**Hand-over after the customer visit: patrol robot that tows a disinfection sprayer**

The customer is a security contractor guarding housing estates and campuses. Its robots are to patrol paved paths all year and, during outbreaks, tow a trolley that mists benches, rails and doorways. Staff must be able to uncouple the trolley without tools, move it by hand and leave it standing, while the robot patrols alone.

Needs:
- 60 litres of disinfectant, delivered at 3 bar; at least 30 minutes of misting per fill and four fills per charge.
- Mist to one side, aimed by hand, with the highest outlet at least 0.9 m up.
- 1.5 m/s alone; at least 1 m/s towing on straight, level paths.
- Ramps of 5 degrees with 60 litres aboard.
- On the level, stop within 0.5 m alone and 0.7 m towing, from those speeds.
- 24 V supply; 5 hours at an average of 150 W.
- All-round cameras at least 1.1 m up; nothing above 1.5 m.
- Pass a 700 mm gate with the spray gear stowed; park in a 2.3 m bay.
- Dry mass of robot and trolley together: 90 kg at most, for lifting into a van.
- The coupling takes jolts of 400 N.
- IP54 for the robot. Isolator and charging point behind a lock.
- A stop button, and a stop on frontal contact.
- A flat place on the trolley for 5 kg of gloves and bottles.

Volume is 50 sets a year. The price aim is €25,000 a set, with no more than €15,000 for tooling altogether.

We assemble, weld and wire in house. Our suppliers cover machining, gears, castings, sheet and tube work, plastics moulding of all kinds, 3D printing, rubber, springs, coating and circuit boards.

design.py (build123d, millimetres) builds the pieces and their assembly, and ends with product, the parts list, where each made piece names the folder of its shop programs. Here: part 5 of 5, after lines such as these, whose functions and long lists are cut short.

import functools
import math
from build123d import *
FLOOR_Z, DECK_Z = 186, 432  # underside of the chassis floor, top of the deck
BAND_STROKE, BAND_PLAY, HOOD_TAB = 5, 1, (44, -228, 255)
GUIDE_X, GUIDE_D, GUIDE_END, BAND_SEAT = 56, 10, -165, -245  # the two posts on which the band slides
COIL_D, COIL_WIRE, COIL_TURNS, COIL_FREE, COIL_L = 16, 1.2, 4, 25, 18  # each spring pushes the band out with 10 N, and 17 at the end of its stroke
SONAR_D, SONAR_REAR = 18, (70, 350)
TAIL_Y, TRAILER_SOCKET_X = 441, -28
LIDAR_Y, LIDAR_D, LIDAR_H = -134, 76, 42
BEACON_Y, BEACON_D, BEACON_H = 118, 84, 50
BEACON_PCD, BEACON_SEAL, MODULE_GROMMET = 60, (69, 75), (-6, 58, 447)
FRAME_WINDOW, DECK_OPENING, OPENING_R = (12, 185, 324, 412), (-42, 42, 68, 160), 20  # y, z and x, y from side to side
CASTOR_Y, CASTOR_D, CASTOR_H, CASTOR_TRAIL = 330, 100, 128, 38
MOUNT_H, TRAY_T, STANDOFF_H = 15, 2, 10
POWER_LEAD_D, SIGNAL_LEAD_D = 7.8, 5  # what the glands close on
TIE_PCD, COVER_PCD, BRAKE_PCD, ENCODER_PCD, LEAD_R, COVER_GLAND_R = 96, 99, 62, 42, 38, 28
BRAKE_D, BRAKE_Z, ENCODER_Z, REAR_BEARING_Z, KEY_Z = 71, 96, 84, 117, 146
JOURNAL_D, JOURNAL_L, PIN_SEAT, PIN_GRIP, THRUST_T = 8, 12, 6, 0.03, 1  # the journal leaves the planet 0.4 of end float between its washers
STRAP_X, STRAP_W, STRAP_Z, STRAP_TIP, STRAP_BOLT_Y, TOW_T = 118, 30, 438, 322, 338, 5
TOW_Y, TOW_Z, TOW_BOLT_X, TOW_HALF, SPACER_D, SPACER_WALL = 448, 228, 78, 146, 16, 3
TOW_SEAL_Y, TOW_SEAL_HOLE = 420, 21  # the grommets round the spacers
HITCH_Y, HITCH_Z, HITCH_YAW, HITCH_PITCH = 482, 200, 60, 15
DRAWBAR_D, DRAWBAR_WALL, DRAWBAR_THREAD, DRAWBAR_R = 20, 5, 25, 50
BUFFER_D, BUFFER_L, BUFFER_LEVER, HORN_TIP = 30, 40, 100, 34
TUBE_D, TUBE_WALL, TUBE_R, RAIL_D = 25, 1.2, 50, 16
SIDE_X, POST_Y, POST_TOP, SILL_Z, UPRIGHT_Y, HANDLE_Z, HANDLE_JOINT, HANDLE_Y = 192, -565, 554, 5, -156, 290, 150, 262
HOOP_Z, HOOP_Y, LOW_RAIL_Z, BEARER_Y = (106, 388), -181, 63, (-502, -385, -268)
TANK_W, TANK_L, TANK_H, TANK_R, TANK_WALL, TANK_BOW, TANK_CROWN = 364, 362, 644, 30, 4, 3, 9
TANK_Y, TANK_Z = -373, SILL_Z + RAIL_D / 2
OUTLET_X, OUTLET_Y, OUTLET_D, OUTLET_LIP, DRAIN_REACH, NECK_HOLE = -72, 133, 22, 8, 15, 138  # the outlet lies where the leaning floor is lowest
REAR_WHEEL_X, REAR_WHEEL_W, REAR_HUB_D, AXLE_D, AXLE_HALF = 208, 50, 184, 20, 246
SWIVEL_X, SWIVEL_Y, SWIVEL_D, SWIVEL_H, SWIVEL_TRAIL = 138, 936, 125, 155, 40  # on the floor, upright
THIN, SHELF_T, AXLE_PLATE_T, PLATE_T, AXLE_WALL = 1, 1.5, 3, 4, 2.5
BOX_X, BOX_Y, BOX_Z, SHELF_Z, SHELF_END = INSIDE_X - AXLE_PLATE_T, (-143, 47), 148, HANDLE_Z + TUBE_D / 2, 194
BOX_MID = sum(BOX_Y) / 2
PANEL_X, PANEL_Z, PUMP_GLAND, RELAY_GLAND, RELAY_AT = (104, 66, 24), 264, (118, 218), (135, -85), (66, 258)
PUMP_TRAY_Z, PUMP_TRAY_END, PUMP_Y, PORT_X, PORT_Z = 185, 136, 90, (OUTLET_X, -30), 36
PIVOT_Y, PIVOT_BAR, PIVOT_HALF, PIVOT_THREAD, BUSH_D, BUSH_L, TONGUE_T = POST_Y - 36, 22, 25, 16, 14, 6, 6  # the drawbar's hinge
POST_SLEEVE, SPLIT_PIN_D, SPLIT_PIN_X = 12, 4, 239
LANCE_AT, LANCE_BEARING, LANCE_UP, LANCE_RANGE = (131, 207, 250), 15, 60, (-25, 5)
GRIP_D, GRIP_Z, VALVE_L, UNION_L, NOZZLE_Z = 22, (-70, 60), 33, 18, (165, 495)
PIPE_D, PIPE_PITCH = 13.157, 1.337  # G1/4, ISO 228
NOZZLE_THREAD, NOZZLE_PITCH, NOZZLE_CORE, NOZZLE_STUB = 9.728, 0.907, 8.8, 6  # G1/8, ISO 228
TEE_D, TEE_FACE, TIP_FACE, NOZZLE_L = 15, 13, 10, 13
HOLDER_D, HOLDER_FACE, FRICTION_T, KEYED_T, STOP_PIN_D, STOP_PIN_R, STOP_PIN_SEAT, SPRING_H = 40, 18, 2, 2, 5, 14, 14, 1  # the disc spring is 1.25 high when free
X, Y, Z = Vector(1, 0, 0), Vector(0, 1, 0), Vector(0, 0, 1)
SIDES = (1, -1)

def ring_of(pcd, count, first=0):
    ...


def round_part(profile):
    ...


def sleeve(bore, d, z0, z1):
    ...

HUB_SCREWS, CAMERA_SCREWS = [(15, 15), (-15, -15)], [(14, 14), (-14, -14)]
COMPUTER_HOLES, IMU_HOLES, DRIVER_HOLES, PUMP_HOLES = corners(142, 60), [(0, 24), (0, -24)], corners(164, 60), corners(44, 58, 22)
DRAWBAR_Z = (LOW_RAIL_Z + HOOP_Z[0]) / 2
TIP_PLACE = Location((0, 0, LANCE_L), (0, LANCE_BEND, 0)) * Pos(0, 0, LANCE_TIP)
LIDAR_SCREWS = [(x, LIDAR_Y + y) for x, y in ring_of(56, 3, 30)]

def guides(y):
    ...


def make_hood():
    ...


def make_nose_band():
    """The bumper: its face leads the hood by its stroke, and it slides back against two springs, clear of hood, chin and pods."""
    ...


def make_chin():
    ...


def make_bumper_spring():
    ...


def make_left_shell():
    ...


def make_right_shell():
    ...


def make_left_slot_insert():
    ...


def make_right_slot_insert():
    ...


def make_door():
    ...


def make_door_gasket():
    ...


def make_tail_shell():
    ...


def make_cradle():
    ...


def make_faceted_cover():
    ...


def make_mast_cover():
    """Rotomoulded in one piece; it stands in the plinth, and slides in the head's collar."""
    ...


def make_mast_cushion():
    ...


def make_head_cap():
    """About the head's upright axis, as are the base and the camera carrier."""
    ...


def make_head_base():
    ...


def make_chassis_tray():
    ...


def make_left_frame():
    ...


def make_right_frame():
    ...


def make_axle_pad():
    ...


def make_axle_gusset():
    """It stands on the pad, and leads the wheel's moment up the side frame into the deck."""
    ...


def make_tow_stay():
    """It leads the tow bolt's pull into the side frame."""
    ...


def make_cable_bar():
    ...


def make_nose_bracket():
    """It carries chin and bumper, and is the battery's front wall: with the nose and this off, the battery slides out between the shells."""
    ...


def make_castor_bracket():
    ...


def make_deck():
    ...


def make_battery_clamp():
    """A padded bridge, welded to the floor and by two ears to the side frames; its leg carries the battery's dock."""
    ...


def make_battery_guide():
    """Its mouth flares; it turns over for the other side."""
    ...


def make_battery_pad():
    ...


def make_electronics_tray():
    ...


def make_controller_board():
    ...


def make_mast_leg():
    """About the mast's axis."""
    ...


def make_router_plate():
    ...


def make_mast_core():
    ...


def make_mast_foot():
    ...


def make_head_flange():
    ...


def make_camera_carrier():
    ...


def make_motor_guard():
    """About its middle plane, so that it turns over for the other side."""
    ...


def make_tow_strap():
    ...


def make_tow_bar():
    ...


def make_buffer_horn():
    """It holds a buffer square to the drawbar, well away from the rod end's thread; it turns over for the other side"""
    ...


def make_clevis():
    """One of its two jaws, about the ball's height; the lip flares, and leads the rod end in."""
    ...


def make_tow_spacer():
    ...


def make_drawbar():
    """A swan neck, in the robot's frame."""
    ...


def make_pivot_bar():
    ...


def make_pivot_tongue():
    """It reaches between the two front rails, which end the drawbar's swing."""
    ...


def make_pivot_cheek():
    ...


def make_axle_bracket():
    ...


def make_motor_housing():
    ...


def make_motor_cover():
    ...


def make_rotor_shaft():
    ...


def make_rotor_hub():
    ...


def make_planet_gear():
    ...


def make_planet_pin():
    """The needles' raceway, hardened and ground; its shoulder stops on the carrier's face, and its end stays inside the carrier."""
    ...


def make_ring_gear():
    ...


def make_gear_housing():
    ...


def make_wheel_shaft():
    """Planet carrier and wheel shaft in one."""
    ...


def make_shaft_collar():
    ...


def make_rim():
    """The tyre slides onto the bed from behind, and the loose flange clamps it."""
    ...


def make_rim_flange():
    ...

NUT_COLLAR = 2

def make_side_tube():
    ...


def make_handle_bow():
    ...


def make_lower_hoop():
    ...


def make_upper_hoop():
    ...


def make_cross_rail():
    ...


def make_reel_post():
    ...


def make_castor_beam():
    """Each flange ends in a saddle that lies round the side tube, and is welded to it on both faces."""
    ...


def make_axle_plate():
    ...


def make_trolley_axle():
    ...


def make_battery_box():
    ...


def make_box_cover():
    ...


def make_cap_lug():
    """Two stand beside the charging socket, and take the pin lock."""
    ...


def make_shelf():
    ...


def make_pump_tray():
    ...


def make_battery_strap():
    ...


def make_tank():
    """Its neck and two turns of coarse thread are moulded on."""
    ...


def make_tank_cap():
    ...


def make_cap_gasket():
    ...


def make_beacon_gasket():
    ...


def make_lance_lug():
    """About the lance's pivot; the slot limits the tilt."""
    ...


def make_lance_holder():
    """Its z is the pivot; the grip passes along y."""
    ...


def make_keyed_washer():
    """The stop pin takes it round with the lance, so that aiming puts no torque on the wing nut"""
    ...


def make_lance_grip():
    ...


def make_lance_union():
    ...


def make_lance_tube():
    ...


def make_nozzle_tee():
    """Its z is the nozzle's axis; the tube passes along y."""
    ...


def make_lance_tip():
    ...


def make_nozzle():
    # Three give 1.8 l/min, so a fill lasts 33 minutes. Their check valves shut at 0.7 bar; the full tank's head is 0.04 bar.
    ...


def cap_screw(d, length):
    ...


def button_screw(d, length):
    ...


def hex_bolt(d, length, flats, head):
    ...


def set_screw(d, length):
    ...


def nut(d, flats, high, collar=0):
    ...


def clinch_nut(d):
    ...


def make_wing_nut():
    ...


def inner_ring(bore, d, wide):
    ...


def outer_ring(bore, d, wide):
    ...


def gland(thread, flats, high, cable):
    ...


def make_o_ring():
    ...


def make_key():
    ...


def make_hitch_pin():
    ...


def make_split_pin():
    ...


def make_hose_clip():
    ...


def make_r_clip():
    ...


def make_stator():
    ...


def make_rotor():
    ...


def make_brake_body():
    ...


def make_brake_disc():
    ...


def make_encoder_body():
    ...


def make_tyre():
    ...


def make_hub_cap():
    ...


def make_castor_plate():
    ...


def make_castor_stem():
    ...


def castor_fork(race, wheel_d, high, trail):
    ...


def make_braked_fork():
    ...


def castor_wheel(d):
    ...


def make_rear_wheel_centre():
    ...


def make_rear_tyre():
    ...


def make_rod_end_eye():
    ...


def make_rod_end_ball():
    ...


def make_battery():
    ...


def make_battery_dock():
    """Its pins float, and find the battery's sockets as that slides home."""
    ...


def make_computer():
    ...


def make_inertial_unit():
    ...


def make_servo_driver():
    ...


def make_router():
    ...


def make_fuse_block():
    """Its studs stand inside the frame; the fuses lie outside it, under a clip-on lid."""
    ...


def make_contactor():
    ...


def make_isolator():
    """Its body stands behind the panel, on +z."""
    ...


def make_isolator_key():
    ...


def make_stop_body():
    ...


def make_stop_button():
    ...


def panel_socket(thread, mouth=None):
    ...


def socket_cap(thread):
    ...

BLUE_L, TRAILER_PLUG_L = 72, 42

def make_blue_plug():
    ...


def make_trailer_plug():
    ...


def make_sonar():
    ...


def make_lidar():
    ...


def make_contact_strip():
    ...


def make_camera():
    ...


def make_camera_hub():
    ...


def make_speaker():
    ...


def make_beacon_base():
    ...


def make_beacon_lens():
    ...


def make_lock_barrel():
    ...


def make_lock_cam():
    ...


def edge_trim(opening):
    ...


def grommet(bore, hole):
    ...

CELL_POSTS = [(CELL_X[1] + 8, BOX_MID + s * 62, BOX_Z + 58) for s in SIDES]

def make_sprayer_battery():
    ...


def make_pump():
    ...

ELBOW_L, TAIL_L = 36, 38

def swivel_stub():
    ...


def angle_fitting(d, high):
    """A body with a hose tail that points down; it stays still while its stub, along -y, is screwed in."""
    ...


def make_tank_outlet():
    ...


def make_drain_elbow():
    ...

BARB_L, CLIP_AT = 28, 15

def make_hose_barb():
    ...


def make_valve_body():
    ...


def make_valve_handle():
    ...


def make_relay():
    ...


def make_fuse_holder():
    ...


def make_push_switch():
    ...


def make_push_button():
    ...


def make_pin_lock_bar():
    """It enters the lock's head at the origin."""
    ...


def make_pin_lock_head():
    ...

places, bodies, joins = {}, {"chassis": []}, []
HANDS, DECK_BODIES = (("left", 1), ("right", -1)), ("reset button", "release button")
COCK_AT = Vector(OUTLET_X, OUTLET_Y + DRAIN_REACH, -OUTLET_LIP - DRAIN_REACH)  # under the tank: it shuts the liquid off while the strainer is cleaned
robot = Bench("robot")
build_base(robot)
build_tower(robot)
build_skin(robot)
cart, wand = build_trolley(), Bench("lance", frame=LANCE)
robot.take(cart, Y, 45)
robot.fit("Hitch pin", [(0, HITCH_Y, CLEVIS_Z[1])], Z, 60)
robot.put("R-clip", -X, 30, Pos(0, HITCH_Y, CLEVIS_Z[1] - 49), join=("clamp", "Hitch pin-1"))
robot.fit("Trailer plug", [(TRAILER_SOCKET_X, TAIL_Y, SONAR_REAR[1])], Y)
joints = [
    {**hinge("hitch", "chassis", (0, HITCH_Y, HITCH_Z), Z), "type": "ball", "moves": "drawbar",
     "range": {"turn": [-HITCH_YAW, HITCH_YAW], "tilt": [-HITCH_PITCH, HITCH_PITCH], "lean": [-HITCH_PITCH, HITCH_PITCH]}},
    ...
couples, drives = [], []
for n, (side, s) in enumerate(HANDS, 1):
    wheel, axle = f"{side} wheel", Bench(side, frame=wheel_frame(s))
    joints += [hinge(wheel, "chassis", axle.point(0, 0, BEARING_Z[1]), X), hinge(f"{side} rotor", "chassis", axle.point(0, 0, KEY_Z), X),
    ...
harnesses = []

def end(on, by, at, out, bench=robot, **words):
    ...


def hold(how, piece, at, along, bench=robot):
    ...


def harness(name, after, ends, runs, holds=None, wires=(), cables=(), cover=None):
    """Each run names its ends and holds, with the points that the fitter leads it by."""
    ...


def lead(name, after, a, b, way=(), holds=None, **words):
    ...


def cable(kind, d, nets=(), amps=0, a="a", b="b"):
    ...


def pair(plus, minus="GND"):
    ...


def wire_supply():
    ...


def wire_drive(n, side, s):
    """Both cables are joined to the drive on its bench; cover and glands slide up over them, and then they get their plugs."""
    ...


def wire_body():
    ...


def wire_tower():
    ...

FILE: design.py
def wire_trolley():
    (front, back), at = BOX_Y, cart.point
    relay = lambda z: end("Pump relay-1", "spade 6.3", (RELAY_AT[0], front + THIN + 26, RELAY_AT[1] + z), Y, cart, row=X, pitch=16)
    minus, plus = (end("Sprayer battery-1", "ring M5", post, out, cart, row=X) for post, out in zip(CELL_POSTS[::-1], (Y, -Y)))
    panel = {key: end(piece, by, (x, back - depth, PANEL_Z), -Y, cart, row=Z, pitch=6)
             for key, piece, by, x, depth in zip(("fuse", "switch", "charge"), ("Fuse holder-1", "Pump switch-1", "Charge socket M16-1"), ("spade 4.8", "spade 4.8", "screw"), PANEL_X, (28, 20, 14))}
    links = [("CELL", "plus.1", "fuse.1", "red"), ("12V", "fuse.2", "switch.1", "red"), ("12V", "fuse.2", "charge.1", "red"), ("ARMED", "switch.2", "relay.1", "orange"),
             ("PUMP+", "relay.2", "a.1", "brown"), ("0V", "minus.1", "a.2", "black"), ("0V", "minus.1", "charge.2", "black")]
    harness("Sprayer loom", "@pump", {**panel, "plus": plus, "minus": minus, "relay": relay(7), "a": {**hold("by", "strip", (PUMP_GLAND[0], back - 14, PUMP_GLAND[1]), Y, cart), "body": "trolley"},
                                      "b": end("Pump-1", "lead", (90, PUMP_Y + 4, PUMP_GLAND[1]), X, cart)},
            [["y", "fuse"], ["y", "switch"], ["y", "charge"], ["y", at(120, -5, 230), "a"], ["y", at(100, -25, 225), "plus"], ["y", "relay"], ["y", at(100, -75, 225), "minus"], ["a", "gland", "b"]],
            {"y": {**hold(None, None, (80, BOX_MID, PANEL_Z), Y, cart), "body": "trolley"}, "gland": hold("by", "Gland M12-3", (PUMP_GLAND[0], back + 16, PUMP_GLAND[1]), Y, cart)},
            [[net, a, b, f"1 mm2 silicone {colour}", 5] for net, a, b, colour in links], cable("2x1 cable", SIGNAL_LEAD_D, [("PUMP+", "brown"), ("0V", "black")], 5))
    ties = {"bar": hold("tie", "Drawbar-1", (0, PIVOT_Y - 50, DRAWBAR_Z + DRAWBAR_D / 2 + 3), Y, cart), "rail": hold("tie", "Cross rail-1", (120, POST_Y, LOW_RAIL_Z - RAIL_D / 2 - 3), X, cart)}
    ties |= {f"s{k}": hold("tie", "Side tube-1", (SIDE_X, y, SILL_Z + TUBE_D / 2 + 3), Y, cart) for k, y in enumerate((-362, -298))}
    lead("Trailer lead", "Trailer plug-1", end("Panel socket M16-1", "M12 2", (TRAILER_SOCKET_X, TAIL_Y + TRAILER_PLUG_L, SONAR_REAR[1]), Y, drawn="Trailer plug-1"), {**relay(-7), "after": "@pump"},
         [(-20, 560, 350), "bar", at(45, -615, 90), at(75, -585, 58), "rail", at(165, -548, 38), at(188, -470, 31), "s0", "s1", at(165, -200, 22), at(140, -110, 55), "gland", at(125, -55, 240)],
         {**ties, "gland": hold("by", "Gland M12-4", (*RELAY_GLAND, BOX_Z - 16), Z, cart)}, cables=cable("2x0.5 PUR cable", SIGNAL_LEAD_D, pair("SAFE", "PUMP"), 0.05))
    inlet, outlet = (end(piece, "fitting", (x, PUMP_Y + 32 + ELBOW_L, PUMP_TRAY_Z + PORT_Z - TAIL_L), -Z, cart) for piece, x in zip(("Strainer-1", "Regulator-1"), PORT_X))
    hose = cable("black PU hose 12x8", 12)
    lead("Suction hose", "Wing nut-1", end("Hose barb-1", "fitting", COCK_AT + Vector(0, TANK_Y + VALVE_L + BARB_L, TANK_Z), Y, cart), inlet, [at(OUTLET_X, 0, 45), at(OUTLET_X, 100, 85)], cables=hose)
    lead("Pressure hose", "Wing nut-1", outlet, end("Hose barb-2", "fitting", (0, 0, GRIP_Z[0] - BARB_L), -Z, wand), [at(10, 175, 70)], cables=hose)


wire_supply()
for n, hand in enumerate(HANDS, 1):
    wire_drive(n, *hand)
wire_body()
wire_tower()
wire_trolley()


# ======== Pieces: what each is made of, or bought as
def made(material, finish, *names):
    return {name: {"folder": name.lower().replace(" ", "_"), "material": material, "finish": finish} for name in names}


def bought(name, finish, material, grams, *threads, **words):
    return {"bought": name, "finish": finish, "material": material, "grams": grams, **({"threads": list(threads)} if threads else {}), **words}


def male(d, pitch, start, end, at=(0, 0)):
    start, end = (p if isinstance(p, tuple) else (*at, p) for p in (start, end))
    return {"male": True, "d": d, "pitch": pitch, "from": list(start), "to": list(end)}


def female(*sizes):
    return {**male(*sizes), "male": False}


WHITE, BLACK, RED = "#f1f2f0 paint", "#151517 paint", "#d8202a plastic"
STEEL, ALLOY = "mild steel S235", "aluminium 6061-T6"
MOTOR = "frameless torque motor 85 x 23, bore 51, 2.4 N m, Hall sensors, wound for 24 V 10 A, 800 rpm"
BRAKE = "slim spring-applied brake 2 N m, 24 V 10 W, bore 10, 71 x 19"
ENCODER = "modular optical encoder, 1024 lines, 5 V, bore 6"
TAIL_CASTOR = "plate castor 100 x 32, polyurethane, 128 high, 150 kg"
TROLLEY_CASTOR = "swivel castor 125 x 32 with foot brake, stem M12 x 20, 100 kg"
REAR_WHEEL = "barrow wheel 250 x 50, plain bore 20, 80 kg"
ROD_END = "high-misalignment rod end M12, male, bore 12, heat-treated"
STOP = "emergency stop button 22 mm, 30 mm head, twist release, 2 NC 3 A, screw terminals"
ISOLATOR = "battery isolator switch 48 V 100 A"
BEACON = "LED warning beacon 12 V 3 W, IP65"
LOCK = "cam lock 16 x 13, cam 23"
VALVE = "mini ball valve G1/4, male to female, stainless, 15 bar"
SWITCH = "sealed latching push switch M12, 12 V 10 A"
PUSH = "sealed momentary push switch M12, 24 V 2 A"
PIN_LOCK = "weatherproof keyed pin lock, pin 6.4, 63 between its heads"
LID = "vented sprayer tank lid, coarse thread 172 x 10, with EPDM seal"
STRAINER = "angle strainer 100 mesh, swivel stub G1/4, hose tail 8"
REGULATOR = "angle pressure regulator 3 bar, swivel stub G1/4, hose tail 8"
pieces = {
    **made("PA12", WHITE, "Hood", "Chin", "Left shell", "Right shell", "Door", "Tail shell", "Faceted cover", "Head cap"),
    **made("PA12", BLACK, "Nose band", "Left slot insert", "Right slot insert", "Cradle", "Head base"),

    **made("HDPE", "#f1f2f0 plastic", "Mast cover"),
    **made("HDPE", "#e6e3f2 plastic", "Tank"),
    **made("PP", RED, "Lance grip"),
    **made(STEEL, WHITE, "Deck"),
    **made(STEEL, BLACK, "Chassis tray", "Left frame", "Right frame", "Axle pad", "Axle gusset", "Tow stay", "Cable bar", "Nose bracket", "Castor bracket", "Battery clamp", "Battery guide", "Mast leg", "Router plate", "Tow strap", "Tow bar", "Clevis", "Buffer horn", "Tow spacer",
           "Side tube", "Handle bow", "Lower hoop", "Upper hoop", "Cross rail", "Reel post", "Castor beam", "Axle plate", "Trolley axle", "Battery box", "Box cover", "Cap lug", "Shelf", "Pump tray", "Lance lug", "Pivot cheek"),
    **made(STEEL, "zinc steel", "Drawbar", "Pivot bar", "Pivot tongue", "Battery strap"),
    **made("aluminium 5052-H32", "aluminium", "Electronics tray", "Camera carrier", "Motor guard"),
    **made("aluminium 5052-H32", "black anodised aluminium", "Rim flange"),
    **made(ALLOY, "aluminium", "Axle bracket", "Rim", "Rotor hub", "Mast core", "Mast foot", "Head flange", "Lance holder"),
    **made(ALLOY, "black anodised aluminium", "Motor housing", "Motor cover", "Gear housing"),
    **made("alloy steel 42CrMo4", "steel", "Rotor shaft"),
    **made("alloy steel 42CrMo4", "zinc steel", "Wheel shaft"),
    **made("case-hardening steel 16MnCr5", "steel", "Planet gear", "Planet pin"),
    **made("alloy steel 42CrMo4", BLACK, "Ring gear"),
    **made("stainless steel 304", "stainless steel", "Shaft collar", "Bumper spring", "Lance tube", "Lance union", "Nozzle tee", "Lance tip", "Keyed washer"),
    **made("rubber EPDM", "black rubber", "Beacon gasket"),
    **made("foam", "black foam", "Battery pad", "Door gasket", "Mast cushion"),
    **made("FR4", "green plastic", "Controller board"),
    **{name: {"bought": f"{standard} {name.split()[-1]}", "finish": finish} for name in places for kind, standard, finish in (
        ("Cap screw", "ISO4762", "stainless steel"), ("Button screw", "ISO7380", "stainless steel"), ("Hex bolt", "ISO4017", "zinc steel"), ("Set screw", "ISO4026", "stainless steel"),
        ("Lock nut", "ISO7040", "zinc steel"), ("Thin nut", "ISO4035", "zinc steel"), ("Washer", "ISO7089", "zinc steel"), ("Clinch nut", "CLINCH", "zinc steel")) if name.startswith(kind)},
    **{f"Bearing {size} {ring}": {"bought": f"BEARING {size}"} for size in (6001, 6002, 6203) for ring in ("inner", "outer")},
    **{f"Insert M{d}": {"bought": f"INSERT M{d}x{length}"} for d, length in ((3, 5), (4, 6), (5, 8))},
    **{f"Panel nut M{d}": bought(f"panel nut M{d} x 1.5", "nickel", "brass", grams, female(d, 1.5, 0, 4)) for d, grams in ((12, 2.5), (16, 3.5), (20, 6), (22, 8))},
    **{f"Socket cap M{d}": bought(f"screw-on dust cap for a round socket M{d}", "black plastic", "PA6", 2, female(d, 1, 2.5, 10)) for d in (16, 20)},
    "Button screw M3x8": {"bought": "ISO7380 M3x8", "finish": "black stainless steel"},
    "Weld nut M8": bought("hexagon weld nut DIN 929 M8", BLACK, STEEL, 5, female(8, 1.25, 0, 6.5)),
    "Pivot bush": bought("spacer bush 10.2 x 14 x 6", "stainless steel", "stainless steel 304", 3),
    "Large washer M4": bought("wide washer 4.3 x 15 x 1", "stainless steel", "stainless steel 304", 1.3),
    "Post sleeve": bought("spacer sleeve 8.4 x 12 x 25", BLACK, STEEL, 11),
    "Disc spring": bought("disc spring DIN 2093 A 16 x 8.2 x 0.9, 1000 N", "stainless steel", "stainless spring steel 301", 1),
    "Hose clip": bought("ear hose clamp 13.3", "stainless steel", "stainless steel 304", 2),
    "Window trim": bought("rubber edge trim for 2.5 sheet, 530 long", "black rubber", "rubber EPDM", 13),
    "Wing nut": {"bought": "DIN315 M8"},
    "Standoff": {"bought": "STANDOFF M3x10"},
    "Door pin": {"bought": "ISO2338 3x20"},
    "Stop pin": bought("hardened dowel pin ISO 8734 5 x 26", "stainless steel", "stainless steel 420", 4),
    "Friction washer": bought("fibre friction washer 8.4 x 18 x 2", "black plastic", "phenolic laminate", 1),
    "Strap spacer": bought("spacer sleeve 8.4 x 16 x 6", "zinc steel", STEEL, 7),
    "Tube nut": bought("weld-in tube nut M8 with collar, shank 13", BLACK, STEEL, 13, female(8, 1.25, NUT_COLLAR, -18)),
    "Tube plug": bought("tube end plug for tube dia. 25", "black plastic", "LDPE", 3),
    "Axle plug": bought("short barbed blanking plug for a bore of 15", "black plastic", "LDPE", 1),
    "Split pin": bought("split pin ISO 1234 4 x 32", "zinc steel", STEEL, 3, set=True),
    "Hitch pin": bought("clevis pin ISO2341 B 12 x 55, 3.2 mm cross hole", "zinc steel", "steel C45", 56),
    "R-clip": bought("R-clip 2.5", "zinc steel", "spring steel", 4, flexible=True),
    "Rotor key": bought("parallel key DIN 6885 A 5 x 5 x 20", "steel", "steel C45", 4),
    "Thrust washer": bought("hardened thrust washer AS 0821, 8 x 21 x 1", "steel", "bearing steel 100Cr6", 2),
    "Needle bearing": bought("drawn cup needle bearing HK0808", "steel", "bearing steel 100Cr6", 3),
    "Shaft seal": bought("rotary shaft seal 25 x 42 x 7, type AS", "black rubber", "rubber NBR", 12),
    "Cover O-ring": bought("O-ring 83 x 1.5", "black rubber", "rubber NBR", 1),
    "Gland M16": bought("cable gland M16 x 1.5, cable 4 to 10 mm, IP68", "black plastic", "PA6", 8, male(16, 1.5, 0, -8)),
    "Gland M12": bought("cable gland M12 x 1.5, cable 3 to 6.5 mm, IP68", "black plastic", "PA6", 4, male(12, 1.5, 0, -8)),
    "Grommet": bought("rubber grommet for a hole of 9, cable 4.5", "black rubber", "rubber EPDM", 1),
    "Tow grommet": bought("rubber grommet for a hole of 21, tube 16", "black rubber", "rubber EPDM", 2),
    "Edge trim": bought("rubber edge trim for 2.5 sheet", "black rubber", "rubber EPDM", 8),
    "Rubber mount": bought("rubber buffer type B 15 x 15, M4", "black rubber", "rubber NR", 7, male(4, 0.7, 0, -6), female(4, 0.7, MOUNT_H, MOUNT_H - 5)),
    "Yaw buffer": bought("rubber stop buffer 30 x 40, M8 stud", "black rubber", "rubber NR", 45, male(8, 1.25, 0, -13)),
    "Motor stator": bought(MOTOR, "copper", "laminated silicon steel", 465),
    "Motor rotor": bought(MOTOR, "nickel", "steel ring with neodymium magnets", 191),
    "Brake": bought(BRAKE, "zinc steel", STEEL, 380, *(female(3, 0.5, BRAKE_Z, BRAKE_Z + 6, p) for p in ring_of(ENCODER_PCD, 2, 30))),
    "Brake disc": bought(BRAKE, "blackened steel", STEEL, 30),
    "Encoder": bought(ENCODER, "black plastic", "PBT-GF30", 12),
    "Code wheel": bought(ENCODER, "aluminium", ALLOY, 3),
    "Tyre": bought("foam-filled treaded tyre 250 x 70 for a split rim of 5 inches, 90 kg", "black rubber", "rubber", 1300),
    "Hub cap": bought("ribbed push-in hub cap for a bore of 30", "#c8cacc plastic", "LDPE", 5),
    "Tail castor head": bought(TAIL_CASTOR, "zinc steel", STEEL, 295),
    "Tail castor fork": bought(TAIL_CASTOR, "zinc steel", STEEL, 304),
    "Tail castor wheel": bought(TAIL_CASTOR, "#303236 rubber", "rubber", 198),
    "Trolley castor head": bought(TROLLEY_CASTOR, "zinc steel", STEEL, 82, male(12, 1.75, 0, 20)),
    "Trolley castor fork": bought(TROLLEY_CASTOR, "zinc steel", STEEL, 171),
    "Trolley castor wheel": bought(TROLLEY_CASTOR, "#5c6066 rubber", "rubber", 330),
    "Rear wheel centre": bought(REAR_WHEEL, RED, "PP", 330),
    "Rear tyre": bought(REAR_WHEEL, "black rubber", "rubber", 750),
    "Rod end eye": bought(ROD_END, "zinc steel", "alloy steel 42CrMo4", 70, male(12, 1.75, (0, 22, 0), (0, 58, 0))),
    "Rod end ball": bought(ROD_END, "chrome", "bearing steel 100Cr6", 48),
    "Battery": bought("slide-in LiFePO4 battery 24 V 40 Ah with BMS protection and thermistor, 60 A, blind-mate socket with charge contacts", "#24456e plastic", "ABS", 10000),
    "Battery dock": bought("floating blind-mate connector 75 A, float 3 mm, with M6 studs, a minus tab and an XT30 charge port", "black plastic", "PBT-GF30", 70),
    "Servo driver": bought("dual brushless servo driver 24 V, 2 x 15 A, 30 A peak, CAN, own logic supply, enable and brake-release inputs, brake outputs", "black paint", ALLOY, 480),
    "Computer": bought("fanless computer 9 to 36 V 30 W, with USB, Ethernet, UART and speaker outputs", "dark grey paint", ALLOY, 750),
    "Inertial unit": bought("inertial measuring unit 5 V, I2C", "#c86a1e paint", ALLOY, 45),
    "Router": bought("4G and Wi-Fi router 12 V 5 W with two aerials", "dark grey paint", ALLOY, 260),
    "Fuse block": bought("through-panel two-way fuse block 32 V, with a MIDI fuse of 50 A and an ATO fuse of 10 A", "black plastic", "PA6-GF30", 110),
    "Contactor": bought("sealed DC contactor 100 A, coil 24 V 4 W", "black plastic", "PBT-GF30", 190),
    "Isolator": bought(ISOLATOR, "black plastic", "PA6-GF30", 130, male(22, 1.5, 0, -14)),
    "Isolator key": bought(ISOLATOR, RED, "PA6", 6),
    "Stop switch": bought(STOP, "black plastic", "PA6", 40, male(22, 1.5, 0, -14)),
    "Stop button": bought(STOP, RED, "PA6", 10),
    "Deck switch": bought(PUSH, "black plastic", "PA6", 7, male(12, 1.5, 0, -12)),
    "Deck button": bought(PUSH, "#1450b4 plastic", "PA6", 1),
    **{f"{use} socket M{d}": bought(f"sealed round panel socket M{d}, {pins} pins, {amps} A", "black plastic", "PA6", 12, male(d, 1.5, 0, -14), male(d, 1, 2.5, 10))
       for use, pins in (("Panel", 2), ("Charge", 3)) for d, amps in ((16, 7), (20, 15))},  # the third way stays empty: no charger fits the beacon's or the trailer's socket
    "Blue plug": bought("sealed round cable plug M20, 2 pins, 15 A", "#1450b4 plastic", "PA6", 35, female(20, 1, 2.5, 10)),
    "Motor socket": bought("sealed M12 power panel socket, L-coded, 5 pins, 16 A, for a hole of 16", "nickel", "brass", 22, male(16, 1.5, 0, -14)),
    "Feedback socket": bought("sealed M12 panel socket, 12 pins, 1.5 A", "nickel", "brass", 12, male(12, 1.5, 0, -14)),
    "Trailer plug": bought("sealed round cable plug M16, 2 pins, 7 A", "black plastic", "PA6", 14, female(16, 1, 2.5, 10)),
    "Sonar": bought("sealed ultrasonic range sensor 5 V, flanged, for a hole of 18", "black plastic", "ABS", 12),
    "Lidar": bought("360 degree lidar 5 V 2 W, USB, IP65", "black plastic", "PC", 190, *(female(3, 0.5, 0, -7, (x, y - LIDAR_Y)) for x, y in LIDAR_SCREWS)),
    "Contact strip": bought("sealed safety contact edge, normally closed, 24 V 1 A, opens at 2 mm and 25 N", "black rubber", "rubber EPDM", 20),
    "Camera": bought("USB board camera 34 x 34, 5 V 1 W, lens of 100 degrees", "black plastic", "FR4", 20, *(female(2, 0.4, 0, 6, p) for p in CAMERA_SCREWS)),
    "Camera window": bought("glass window 31.5 x 2", "clear", "glass", 4),
    "Camera hub": bought("self-powered five-port USB hub module, 12 V in, 5 V 2.5 A out", "green plastic", "FR4", 12),
    "Satellite receiver": bought("GNSS receiver with patch aerial, USB 5 V", "black plastic", "ABS", 30),
    "Speaker": bought("weatherproof loudspeaker 50 x 16, 8 ohm, 3 W", "black plastic", STEEL, 45),
    "Beacon base": bought(BEACON, "white plastic", "ABS", 70, male(BEACON_D - 5, 2, 3, 9), *(female(4, 0.7, 0, 8, p) for p in ring_of(BEACON_PCD, 3, 90))),
    "Beacon lens": bought(BEACON, "#e01428 plastic", "PC", 35, female(BEACON_D - 5, 2, 3, 9)),
    "Lock barrel": bought(LOCK, "chrome", "zinc", 14, male(16, 1.5, 0, -13)),
    "Lock cam": bought(LOCK, "chrome", "zinc", 16),
    "Sprayer battery": bought("sealed lead-acid battery 12 V 17 Ah, M5 posts", "dark grey plastic", "ABS", 5000),
    "Pump": bought("diaphragm pump 12 V 60 W, 5 l/min, internal bypass at 4 bar, on rubber feet with M4 inserts", "#0e8a96 plastic", "PP", 750,
                   *(female(4, 0.7, 0, 11, p) for p in PUMP_HOLES), *(female(PIPE_D, PIPE_PITCH, (x, 32, PORT_Z), (x, 21, PORT_Z)) for x in PORT_X)),
    "Strainer": bought(STRAINER, "black plastic", "PP", 35),
    "Regulator": bought(REGULATOR, "black plastic", "PP", 40),
    **{f"{piece} stub": bought(name, "black plastic", "PP", 3, male(PIPE_D, PIPE_PITCH, 0, -9)) for piece, name in (("Strainer", STRAINER), ("Regulator", REGULATOR))},
    "Tank cap": bought(LID, RED, "PP", 270),
    "Cap gasket": bought(LID, "black rubber", "rubber EPDM", 16),
    "Nozzle": bought("hollow-cone misting nozzle G1/8 with swirl core, 80 degrees, 0.6 l/min at 3 bar, anti-drip check valve 0.7 bar", "stainless steel", "stainless steel 316", 13,
                     male(NOZZLE_THREAD, NOZZLE_PITCH, 0, -NOZZLE_STUB)),
    "Tank outlet": bought("spin-weld tank fitting G1/4", "#e6e3f2 plastic", "HDPE", 5, female(PIPE_D, PIPE_PITCH, OUTLET_LIP, -TANK_WALL)),
    "Drain elbow": bought("street elbow G1/4", "black plastic", "PP", 8, male(PIPE_D, PIPE_PITCH, DRAIN_REACH, DRAIN_REACH + 9), female(PIPE_D, PIPE_PITCH, (0, DRAIN_REACH, 0), (0, DRAIN_REACH - 10, 0))),
    "Hose barb": bought("hose barb fitting G1/4, hose 8 mm, stainless", "stainless steel", "stainless steel 316", 20, male(PIPE_D, PIPE_PITCH, 0, -8)),
    "Valve": bought(VALVE, "chrome", "stainless steel 316", 70, male(PIPE_D, PIPE_PITCH, 0, -9), female(PIPE_D, PIPE_PITCH, VALVE_L, VALVE_L - 9)),
    "Valve handle": bought(VALVE, "chrome", "stainless steel 316", 14),
    "Pump relay": bought("relay 30 A, coil 24 V 1 W, with tapped lug", "black plastic", "PBT-GF30", 35, female(4, 0.7, 0, 8, (0, 22))),
    "Fuse holder": bought("sealed panel fuse holder M12 with a fuse of 10 A", "black plastic", "PBT-GF30", 8, male(12, 1.5, 0, -10)),
    "Pump switch": bought(SWITCH, "black plastic", "PA6", 7, male(12, 1.5, 0, -12)),
    "Pump button": bought(SWITCH, RED, "PA6", 1),
    "Pin lock bar": bought(PIN_LOCK, "chrome", "steel C45", 25),
    "Pin lock head": bought(PIN_LOCK, "nickel", "brass", 65),
    "Charge fuse holder": bought("sealed panel fuse holder M12 with a fuse of 15 A, 32 V", "black plastic", "PBT-GF30", 8, male(12, 1.5, 0, -10)),
}


def copies(name, piece):
    return [place * piece for place in places[name]]


if __name__ == "__main__":
    assembly = Compound(children=[
        *copies("Chassis tray", make_chassis_tray()),  # Chassis tray
        *copies("Clinch nut M5", clinch_nut(5)),  # Clinch nut M5
        *copies("Clinch nut M4", clinch_nut(4)),  # Clinch nut M4
        *copies("Weld nut M8", nut(8, 14, 6.5)),  # Weld nut M8
        *copies("Castor bracket", make_castor_bracket()),  # Castor bracket
        *copies("Left frame", make_left_frame()),  # Left frame
        *copies("Right frame", make_right_frame()),  # Right frame
        *copies("Axle pad", make_axle_pad()),  # Axle pad
        *copies("Axle gusset", make_axle_gusset()),  # Axle gusset
        *copies("Tow stay", make_tow_stay()),  # Tow stay
        *copies("Battery guide", make_battery_guide()),  # Battery guide
        *copies("Battery clamp", make_battery_clamp()),  # Battery clamp
        *copies("Cable bar", make_cable_bar()),  # Cable bar
        *copies("Window trim", edge_trim(FRAME_WINDOW)),  # Window trim
        *copies("Rotor hub", make_rotor_hub()),  # Rotor hub
        *copies("Motor rotor", make_rotor()),  # Motor rotor
        *copies("Rotor shaft", make_rotor_shaft()),  # Rotor shaft
        *copies("Bearing 6002 inner", inner_ring(15, 32, 9)),  # Bearing 6002 inner
        *copies("Bearing 6002 outer", outer_ring(15, 32, 9)),  # Bearing 6002 outer
        *copies("Rotor key", make_key()),  # Rotor key
        *copies("Bearing 6001 inner", inner_ring(12, 28, 8)),  # Bearing 6001 inner
        *copies("Bearing 6001 outer", outer_ring(12, 28, 8)),  # Bearing 6001 outer
        *copies("Gear housing", make_gear_housing()),  # Gear housing
        *copies("Bearing 6203 inner", inner_ring(17, 40, 12)),  # Bearing 6203 inner
        *copies("Bearing 6203 outer", outer_ring(17, 40, 12)),  # Bearing 6203 outer
        *copies("Wheel shaft", make_wheel_shaft()),  # Wheel shaft
        *copies("Shaft collar", make_shaft_collar()),  # Shaft collar
        *copies("Shaft seal", sleeve(24.8, 42.2, 0, 7)),  # Shaft seal
        *copies("Planet gear", make_planet_gear()),  # Planet gear
        *copies("Needle bearing", sleeve(JOURNAL_D + 0.04, 12, 0, 8)),  # Needle bearing
        *copies("Planet pin", make_planet_pin()),  # Planet pin
        *copies("Thrust washer", sleeve(JOURNAL_D + 0.1, 21, 0, THRUST_T)),  # Thrust washer
        *copies("Motor housing", make_motor_housing()),  # Motor housing
        *copies("Motor stator", make_stator()),  # Motor stator
        *copies("Axle bracket", make_axle_bracket()),  # Axle bracket
        *copies("Ring gear", make_ring_gear()),  # Ring gear
        *copies("Cap screw M5x55", cap_screw(5, 55)),  # Cap screw M5x55
        *copies("Brake", make_brake_body()),  # Brake
        *copies("Brake disc", make_brake_disc()),  # Brake disc
        *copies("Cap screw M3x25", cap_screw(3, 25)),  # Cap screw M3x25
        *copies("Encoder", make_encoder_body()),  # Encoder
        *copies("Code wheel", round_part([(6.04, 88), (25, 88), (25, 89), (10, 89), (10, 93.5), (6.04, 93.5)])),  # Code wheel
        *copies("Cap screw M3x6", cap_screw(3, 6)),  # Cap screw M3x6
        *copies("Cover O-ring", make_o_ring()),  # Cover O-ring
        *copies("Motor cover", make_motor_cover()),  # Motor cover
        *copies("Cap screw M4x12", cap_screw(4, 12)),  # Cap screw M4x12
        *copies("Gland M16", gland(16, 20, 24, POWER_LEAD_D)),  # Gland M16
        *copies("Gland M12", gland(12, 16, 20, SIGNAL_LEAD_D)),  # Gland M12
        *copies("Cap screw M8x20", cap_screw(8, 20)),  # Cap screw M8x20
        *copies("Motor guard", make_motor_guard()),  # Motor guard
        *copies("Button screw M4x10", button_screw(4, 10)),  # Button screw M4x10
        *copies("Tail castor head", make_castor_plate()),  # Tail castor head
        *copies("Tail castor fork", castor_fork(60, CASTOR_D, CASTOR_H, CASTOR_TRAIL)),  # Tail castor fork
        *copies("Tail castor wheel", castor_wheel(CASTOR_D)),  # Tail castor wheel
        *copies("Lock nut M8", nut(8, 13, 6.8, 2.4)),  # Lock nut M8
        *copies("Panel nut M16", nut(16, 19, 4)),  # Panel nut M16
        *copies("Panel nut M12", nut(12, 15, 4)),  # Panel nut M12
        *copies("Motor socket", panel_socket(16, 12)),  # Motor socket
        *copies("Feedback socket", panel_socket(12)),  # Feedback socket
        *copies("Servo driver", make_servo_driver()),  # Servo driver
        *copies("Button screw M4x8", button_screw(4, 8)),  # Button screw M4x8
        *copies("Fuse block", make_fuse_block()),  # Fuse block
        *copies("Contactor", make_contactor()),  # Contactor
        *copies("Isolator", make_isolator()),  # Isolator
        *copies("Isolator key", make_isolator_key()),  # Isolator key
        *copies("Panel nut M22", nut(22, 27, 4)),  # Panel nut M22
        *copies("Charge socket M20", panel_socket(20)),  # Charge socket M20
        *copies("Panel socket M20", panel_socket(20)),  # Panel socket M20
        *copies("Panel nut M20", nut(20, 24, 4)),  # Panel nut M20
        *copies("Socket cap M20", socket_cap(20)),  # Socket cap M20
        *copies("Charge fuse holder", make_fuse_holder()),  # Charge fuse holder
        *copies("Battery pad", make_battery_pad()),  # Battery pad
        *copies("Battery dock", make_battery_dock()),  # Battery dock
        *copies("Battery", make_battery()),  # Battery
        *copies("Nose bracket", make_nose_bracket()),  # Nose bracket
        *copies("Button screw M5x8", button_screw(5, 8)),  # Button screw M5x8
        *copies("Rubber mount", round_part([(0, -6), (4, -6), (4, 0), (15, 0), (15, MOUNT_H), (4, MOUNT_H), (4, MOUNT_H - 5), (0, MOUNT_H - 5)])),  # Rubber mount
        *copies("Electronics tray", make_electronics_tray()),  # Electronics tray
        *copies("Clinch nut M3", clinch_nut(3)),  # Clinch nut M3
        *copies("Standoff", sleeve(3, 4.2, 0, STANDOFF_H)),  # Standoff
        *copies("Controller board", make_controller_board()),  # Controller board
        *copies("Computer", make_computer()),  # Computer
        *copies("Inertial unit", make_inertial_unit()),  # Inertial unit
        *copies("Button screw M4x6", button_screw(4, 6)),  # Button screw M4x6
        *copies("Deck", make_deck()),  # Deck
        *copies("Edge trim", edge_trim(DECK_OPENING)),  # Edge trim
        *copies("Stop switch", make_stop_body()),  # Stop switch
        *copies("Stop button", make_stop_button()),  # Stop button
        *copies("Deck switch", make_push_switch()),  # Deck switch
        *copies("Deck button", make_push_button()),  # Deck button
        *copies("Router plate", make_router_plate()),  # Router plate
        *copies("Mast leg", make_mast_leg()),  # Mast leg
        *copies("Clinch nut M6", clinch_nut(6)),  # Clinch nut M6
        *copies("Cap screw M8x16", cap_screw(8, 16)),  # Cap screw M8x16
        *copies("Router", make_router()),  # Router
        *copies("Mast core", make_mast_core()),  # Mast core
        *copies("Mast foot", make_mast_foot()),  # Mast foot
        *copies("Head flange", make_head_flange()),  # Head flange
        *copies("Cap screw M6x16", cap_screw(6, 16)),  # Cap screw M6x16
        *copies("Cradle", make_cradle()),  # Cradle
        *copies("Grommet", grommet(4.5, 9)),  # Grommet
        *copies("Insert M4", sleeve(4, 5, -6, 0)),  # Insert M4
        *copies("Speaker", make_speaker()),  # Speaker
        *copies("Mast cover", make_mast_cover()),  # Mast cover
        *copies("Head base", make_head_base()),  # Head base
        *copies("Mast cushion", make_mast_cushion()),  # Mast cushion
        *copies("Insert M3", sleeve(3, 4, -5, 0)),  # Insert M3
        *copies("Camera carrier", make_camera_carrier()),  # Camera carrier
        *copies("Camera window", sleeve(0, 31.5, 0, 2)),  # Camera window
        *copies("Camera", make_camera()),  # Camera
        *copies("Cap screw M2x6", cap_screw(2, 6)),  # Cap screw M2x6
        *copies("Camera hub", make_camera_hub()),  # Camera hub
        *copies("Cap screw M3x10", cap_screw(3, 10)),  # Cap screw M3x10
        *copies("Head cap", make_head_cap()),  # Head cap
        *copies("Satellite receiver", round_part([(0, 0), (42, 0), (42, 13, 3), (0, 13)])),  # Satellite receiver
        *copies("Cap screw M3x8", cap_screw(3, 8)),  # Cap screw M3x8
        *copies("Cap screw M3x20", cap_screw(3, 20)),  # Cap screw M3x20
        *copies("Faceted cover", make_faceted_cover()),  # Faceted cover
        *copies("Beacon gasket", make_beacon_gasket()),  # Beacon gasket
        *copies("Beacon base", make_beacon_base()),  # Beacon base
        *copies("Beacon lens", make_beacon_lens()),  # Beacon lens
        *copies("Left shell", make_left_shell()),  # Left shell
        *copies("Left slot insert", make_left_slot_insert()),  # Left slot insert
        *copies("Button screw M3x8", button_screw(3, 8)),  # Button screw M3x8
        *copies("Sonar", make_sonar()),  # Sonar
        *copies("Door", make_door()),  # Door
        *copies("Door gasket", make_door_gasket()),  # Door gasket
        *copies("Door pin", sleeve(0, 3, 0, 20)),  # Door pin
        *copies("Lock barrel", make_lock_barrel()),  # Lock barrel
        *copies("Lock cam", make_lock_cam()),  # Lock cam
        *copies("Button screw M5x12", button_screw(5, 12)),  # Button screw M5x12
        *copies("Right shell", make_right_shell()),  # Right shell
        *copies("Right slot insert", make_right_slot_insert()),  # Right slot insert
        *copies("Tail shell", make_tail_shell()),  # Tail shell
        *copies("Tow grommet", grommet(SPACER_D - 0.6, TOW_SEAL_HOLE)),  # Tow grommet
        *copies("Panel socket M16", panel_socket(16)),  # Panel socket M16
        *copies("Charge socket M16", panel_socket(16)),  # Charge socket M16
        *copies("Contact strip", make_contact_strip()),  # Contact strip
        *copies("Nose band", make_nose_band()),  # Nose band
        *copies("Bumper spring", make_bumper_spring()),  # Bumper spring
        *copies("Large washer M4", sleeve(4.3, 15, 0, 1)),  # Large washer M4
        *copies("Insert M5", sleeve(5, 6, -8, 0)),  # Insert M5
        *copies("Hood", make_hood()),  # Hood
        *copies("Chin", make_chin()),  # Chin
        *copies("Lidar", make_lidar()),  # Lidar
        *copies("Blue plug", make_blue_plug()),  # Blue plug
        *copies("Tow bar", make_tow_bar()),  # Tow bar
        *copies("Clevis", make_clevis()),  # Clevis
        *copies("Tow strap", make_tow_strap()),  # Tow strap
        *copies("Buffer horn", make_buffer_horn()),  # Buffer horn
        *copies("Tow spacer", make_tow_spacer()),  # Tow spacer
        *copies("Strap spacer", sleeve(8.4, SPACER_D, 0, STRAP_Z - DECK_Z)),  # Strap spacer
        *copies("Button screw M8x20", button_screw(8, 20)),  # Button screw M8x20
        *copies("Cap screw M8x80", cap_screw(8, 80)),  # Cap screw M8x80
        *copies("Yaw buffer", round_part([(0, -13), (8, -13), (8, 0), (BUFFER_D, 0), (BUFFER_D, BUFFER_L), (0, BUFFER_L)])),  # Yaw buffer
        *copies("Rim", make_rim()),  # Rim
        *copies("Tyre", make_tyre()),  # Tyre
        *copies("Rim flange", make_rim_flange()),  # Rim flange
        *copies("Hub cap", make_hub_cap()),  # Hub cap
        *copies("Washer M12", sleeve(13, 24, 0, 2.5)),  # Washer M12
        *copies("Lock nut M12", nut(12, 18, 10.8, 3.6)),  # Lock nut M12
        *copies("Handle bow", make_handle_bow()),  # Handle bow
        *copies("Side tube", make_side_tube()),  # Side tube
        *copies("Cross rail", make_cross_rail()),  # Cross rail
        *copies("Castor beam", make_castor_beam()),  # Castor beam
        *copies("Lower hoop", make_lower_hoop()),  # Lower hoop
        *copies("Pivot cheek", make_pivot_cheek()),  # Pivot cheek
        *copies("Post sleeve", sleeve(8.4, POST_SLEEVE, 0, TUBE_D)),  # Post sleeve
        *copies("Axle plate", make_axle_plate()),  # Axle plate
        *copies("Trolley axle", make_trolley_axle()),  # Trolley axle
        *copies("Battery box", make_battery_box()),  # Battery box
        *copies("Pump tray", make_pump_tray()),  # Pump tray
        *copies("Shelf", make_shelf()),  # Shelf
        *copies("Reel post", make_reel_post()),  # Reel post
        *copies("Lance lug", make_lance_lug()),  # Lance lug
        *copies("Tube plug", round_part([(19, -13), (22.68, -13), (22.68, 0), (TUBE_D, 0), (TUBE_D, 4, 2), (0, 4), (0, 0), (19, 0)])),  # Tube plug
        *copies("Trolley castor head", make_castor_stem()),  # Trolley castor head
        *copies("Trolley castor fork", make_braked_fork()),  # Trolley castor fork
        *copies("Trolley castor wheel", castor_wheel(SWIVEL_D)),  # Trolley castor wheel
        *copies("Washer M20", sleeve(21, 37, 0, 3)),  # Washer M20
        *copies("Rear wheel centre", make_rear_wheel_centre()),  # Rear wheel centre
        *copies("Rear tyre", make_rear_tyre()),  # Rear tyre
        *copies("Split pin", make_split_pin()),  # Split pin
        *copies("Axle plug", round_part([(12, -4.5), (14.5, -4.5), (15.08, -3.5), (15.08, -3), (14.5, -3), (15.08, -2), (15.08, -1.5), (14.5, -1.5), (14.5, 0), (AXLE_D - 1, 0), (AXLE_D - 1, 2, 1), (0, 2), (0, 0), (12, 0)])),  # Axle plug
        *copies("Sprayer battery", make_sprayer_battery()),  # Sprayer battery
        *copies("Battery strap", make_battery_strap()),  # Battery strap
        *copies("Pump relay", make_relay()),  # Pump relay
        *copies("Pump switch", make_push_switch()),  # Pump switch
        *copies("Pump button", make_push_button()),  # Pump button
        *copies("Fuse holder", make_fuse_holder()),  # Fuse holder
        *copies("Socket cap M16", socket_cap(16)),  # Socket cap M16
        *copies("Pump", make_pump()),  # Pump
        *copies("Strainer", angle_fitting(34, 42)),  # Strainer
        *copies("Hose clip", make_hose_clip()),  # Hose clip
        *copies("Regulator", angle_fitting(28, 36)),  # Regulator
        *copies("Strainer stub", swivel_stub()),  # Strainer stub
        *copies("Regulator stub", swivel_stub()),  # Regulator stub
        *copies("Box cover", make_box_cover()),  # Box cover
        *copies("Cap lug", make_cap_lug()),  # Cap lug
        *copies("Pin lock bar", make_pin_lock_bar()),  # Pin lock bar
        *copies("Pin lock head", make_pin_lock_head()),  # Pin lock head
        *copies("Tank", make_tank()),  # Tank
        *copies("Tank outlet", make_tank_outlet()),  # Tank outlet
        *copies("Drain elbow", make_drain_elbow()),  # Drain elbow
        *copies("Hose barb", make_hose_barb()),  # Hose barb
        *copies("Upper hoop", make_upper_hoop()),  # Upper hoop
        *copies("Tube nut", round_part([(8, -18), (13, -18), (13, 0), (RAIL_D, 0), (RAIL_D, NUT_COLLAR), (8, NUT_COLLAR)])),  # Tube nut
        *copies("Button screw M8x40", button_screw(8, 40)),  # Button screw M8x40
        *copies("Tank cap", make_tank_cap()),  # Tank cap
        *copies("Cap gasket", make_cap_gasket()),  # Cap gasket
        *copies("Lance tube", make_lance_tube()),  # Lance tube
        *copies("Nozzle tee", make_nozzle_tee()),  # Nozzle tee
        *copies("Lance union", make_lance_union()),  # Lance union
        *copies("Lance tip", make_lance_tip()),  # Lance tip
        *copies("Nozzle", make_nozzle()),  # Nozzle
        *copies("Lance grip", make_lance_grip()),  # Lance grip
        *copies("Lance holder", make_lance_holder()),  # Lance holder
        *copies("Set screw M6x8", set_screw(6, 8)),  # Set screw M6x8
        *copies("Stop pin", sleeve(0, STOP_PIN_D, 0, 26)),  # Stop pin
        *copies("Friction washer", sleeve(8.4, 18, 0, FRICTION_T)),  # Friction washer
        *copies("Valve", make_valve_body()),  # Valve
        *copies("Valve handle", make_valve_handle()),  # Valve handle
        *copies("Keyed washer", make_keyed_washer()),  # Keyed washer
        *copies("Disc spring", round_part([(16, 0), (16, 0.9), (8.2, SPRING_H), (8.2, SPRING_H - 0.9)])),  # Disc spring
        *copies("Wing nut", make_wing_nut()),  # Wing nut
        *copies("Drawbar", make_drawbar()),  # Drawbar
        *copies("Pivot bar", make_pivot_bar()),  # Pivot bar
        *copies("Pivot tongue", make_pivot_tongue()),  # Pivot tongue
        *copies("Rod end eye", make_rod_end_eye()),  # Rod end eye
        *copies("Rod end ball", make_rod_end_ball()),  # Rod end ball
        *copies("Thin nut M12", nut(12, 18, 6)),  # Thin nut M12
        *copies("Pivot bush", sleeve(10.2, BUSH_D, 0, BUSH_L)),  # Pivot bush
        *copies("Washer M10", sleeve(10.5, 20, 0, 2)),  # Washer M10
        *copies("Hex bolt M10x20", hex_bolt(10, 20, 16, 6.4)),  # Hex bolt M10x20
        *copies("Hitch pin", make_hitch_pin()),  # Hitch pin
        *copies("R-clip", make_r_clip()),  # R-clip
        *copies("Trailer plug", make_trailer_plug()),  # Trailer plug
    ])

    product = {
        "name": "Patrol robot towing a disinfection sprayer",
        "yearly": 50,
        "pieces": pieces,
        "bodies": bodies,
        "joins": joins,
        "joints": joints,
        "couples": couples,
        "drives": drives,
        "stops": [{"joint": "lance", "at": end, "between": ["Stop pin-1", "Lance lug-1"]} for end in LANCE_RANGE]
        + [{"joint": "hitch.turn", "at": -s * HITCH_YAW, "between": [f"Yaw buffer-{n}", "Drawbar-1"]} for n, s in enumerate(SIDES, 1)]
        + [{"joint": "drawbar hinge", "at": s * HITCH_PITCH, "between": ["Pivot tongue-1", f"Cross rail-{n}"]} for n, s in enumerate(SIDES, 1)]
        + [{"joint": "bumper", "at": 0, "between": ["Large washer M4-1", "Chin-1"]}, {"joint": "bumper", "at": BAND_STROKE, "between": ["Nose band-1", "Chin-1"]}],
        "springs": [{"copy": f"Bumper spring-{n}", "from": ["chassis", list(foot)], "to": ["bumper", list(seat)]} for n, (foot, seat) in enumerate(zip(guides(BAND_SEAT + COIL_L), guides(BAND_SEAT)), 1)],
        "bends": [["Contact strip-1", "Nose band-1"], ["Door gasket-1", "Door-1"]],
        "rolls": {"along": [0, -1, 0], "wheels": [["tail wheel", "Tail castor wheel-1"], *([f"{side} {joint}", f"{piece}-{n}"] for n, (side, _) in enumerate(HANDS, 1)
                                                                                           for joint, piece in (("wheel", "Tyre"), ("castor wheel", "Trolley castor wheel"), ("rear wheel", "Rear tyre")))]},
        "tools": [{"on": "Tank-1", "at": cart.point(0, TANK_Y, TANK_Z + TANK_H / 2), "payload_kg": 80}],  # filled past its scale, to the neck
        "carries": [{"on": ["Tank-1"], "newtons": 790}],
        "harnesses": harnesses,
        "order": robot.steps,
        "show": [{"move": {"lance": -25, "valve handle": 90}, "seconds": 0.8},
                 {"move": {"roll": 600}, "seconds": 1.2},
                 {"move": {"lance": 0, "valve handle": 0}, "light": True, "seconds": 0.8},
                 {"move": {"roll": 1300, "hitch.turn": 14, "left castor fork": 25, "right castor fork": 25, "tail fork": 15}, "seconds": 1.2},
                 {"move": {"roll": 2000, "hitch.turn": -14, "left castor fork": -25, "right castor fork": -25, "tail fork": -15}, "seconds": 1.2},
                 {"move": {"roll": 2600, "hitch.turn": 0, "left castor fork": 0, "right castor fork": 0, "tail fork": 0}, "seconds": 1.2}],
        # IP54 is the aim for the robot's body and head, and rests on the door's gasket, the grommets and the silicone in the fixed seams
        "spec": {"grams": 77000, "volts": 24, "watts": 150, "run_hours": 5, "ip": 54,
                 "loads": [{"on": "Clevis-1", "newtons": 400, "way": [0, 1, 0]}, {"in": "Tank-1", "bar": 0.07}, {"in": "Tank cap-1", "bar": 0.07}],  # the tank is vented, and bears its head of water
                 "flows": [{"of": "water", "bar": 3, "in": wand.point(0, 0, GRIP_Z[0] - BARB_L + 2), "out": wand.point(*(TIP_PLACE * Pos(0, 0, TIP_FACE + NOZZLE_L - 4)).position),
                            "open": {"valve handle": 0}, "shut": {"valve handle": 90}, "bore": 3},
                           {"of": "water", "bar": 0.07, "in": cart.point(OUTLET_X, TANK_Y + OUTLET_Y, TANK_Z - 2), "out": cart.point(*COCK_AT + Vector(0, TANK_Y + VALVE_L + BARB_L - 2, TANK_Z)),
                            "open": {"tank cock": 0}, "shut": {"tank cock": 90}, "bore": 5}]},
    }
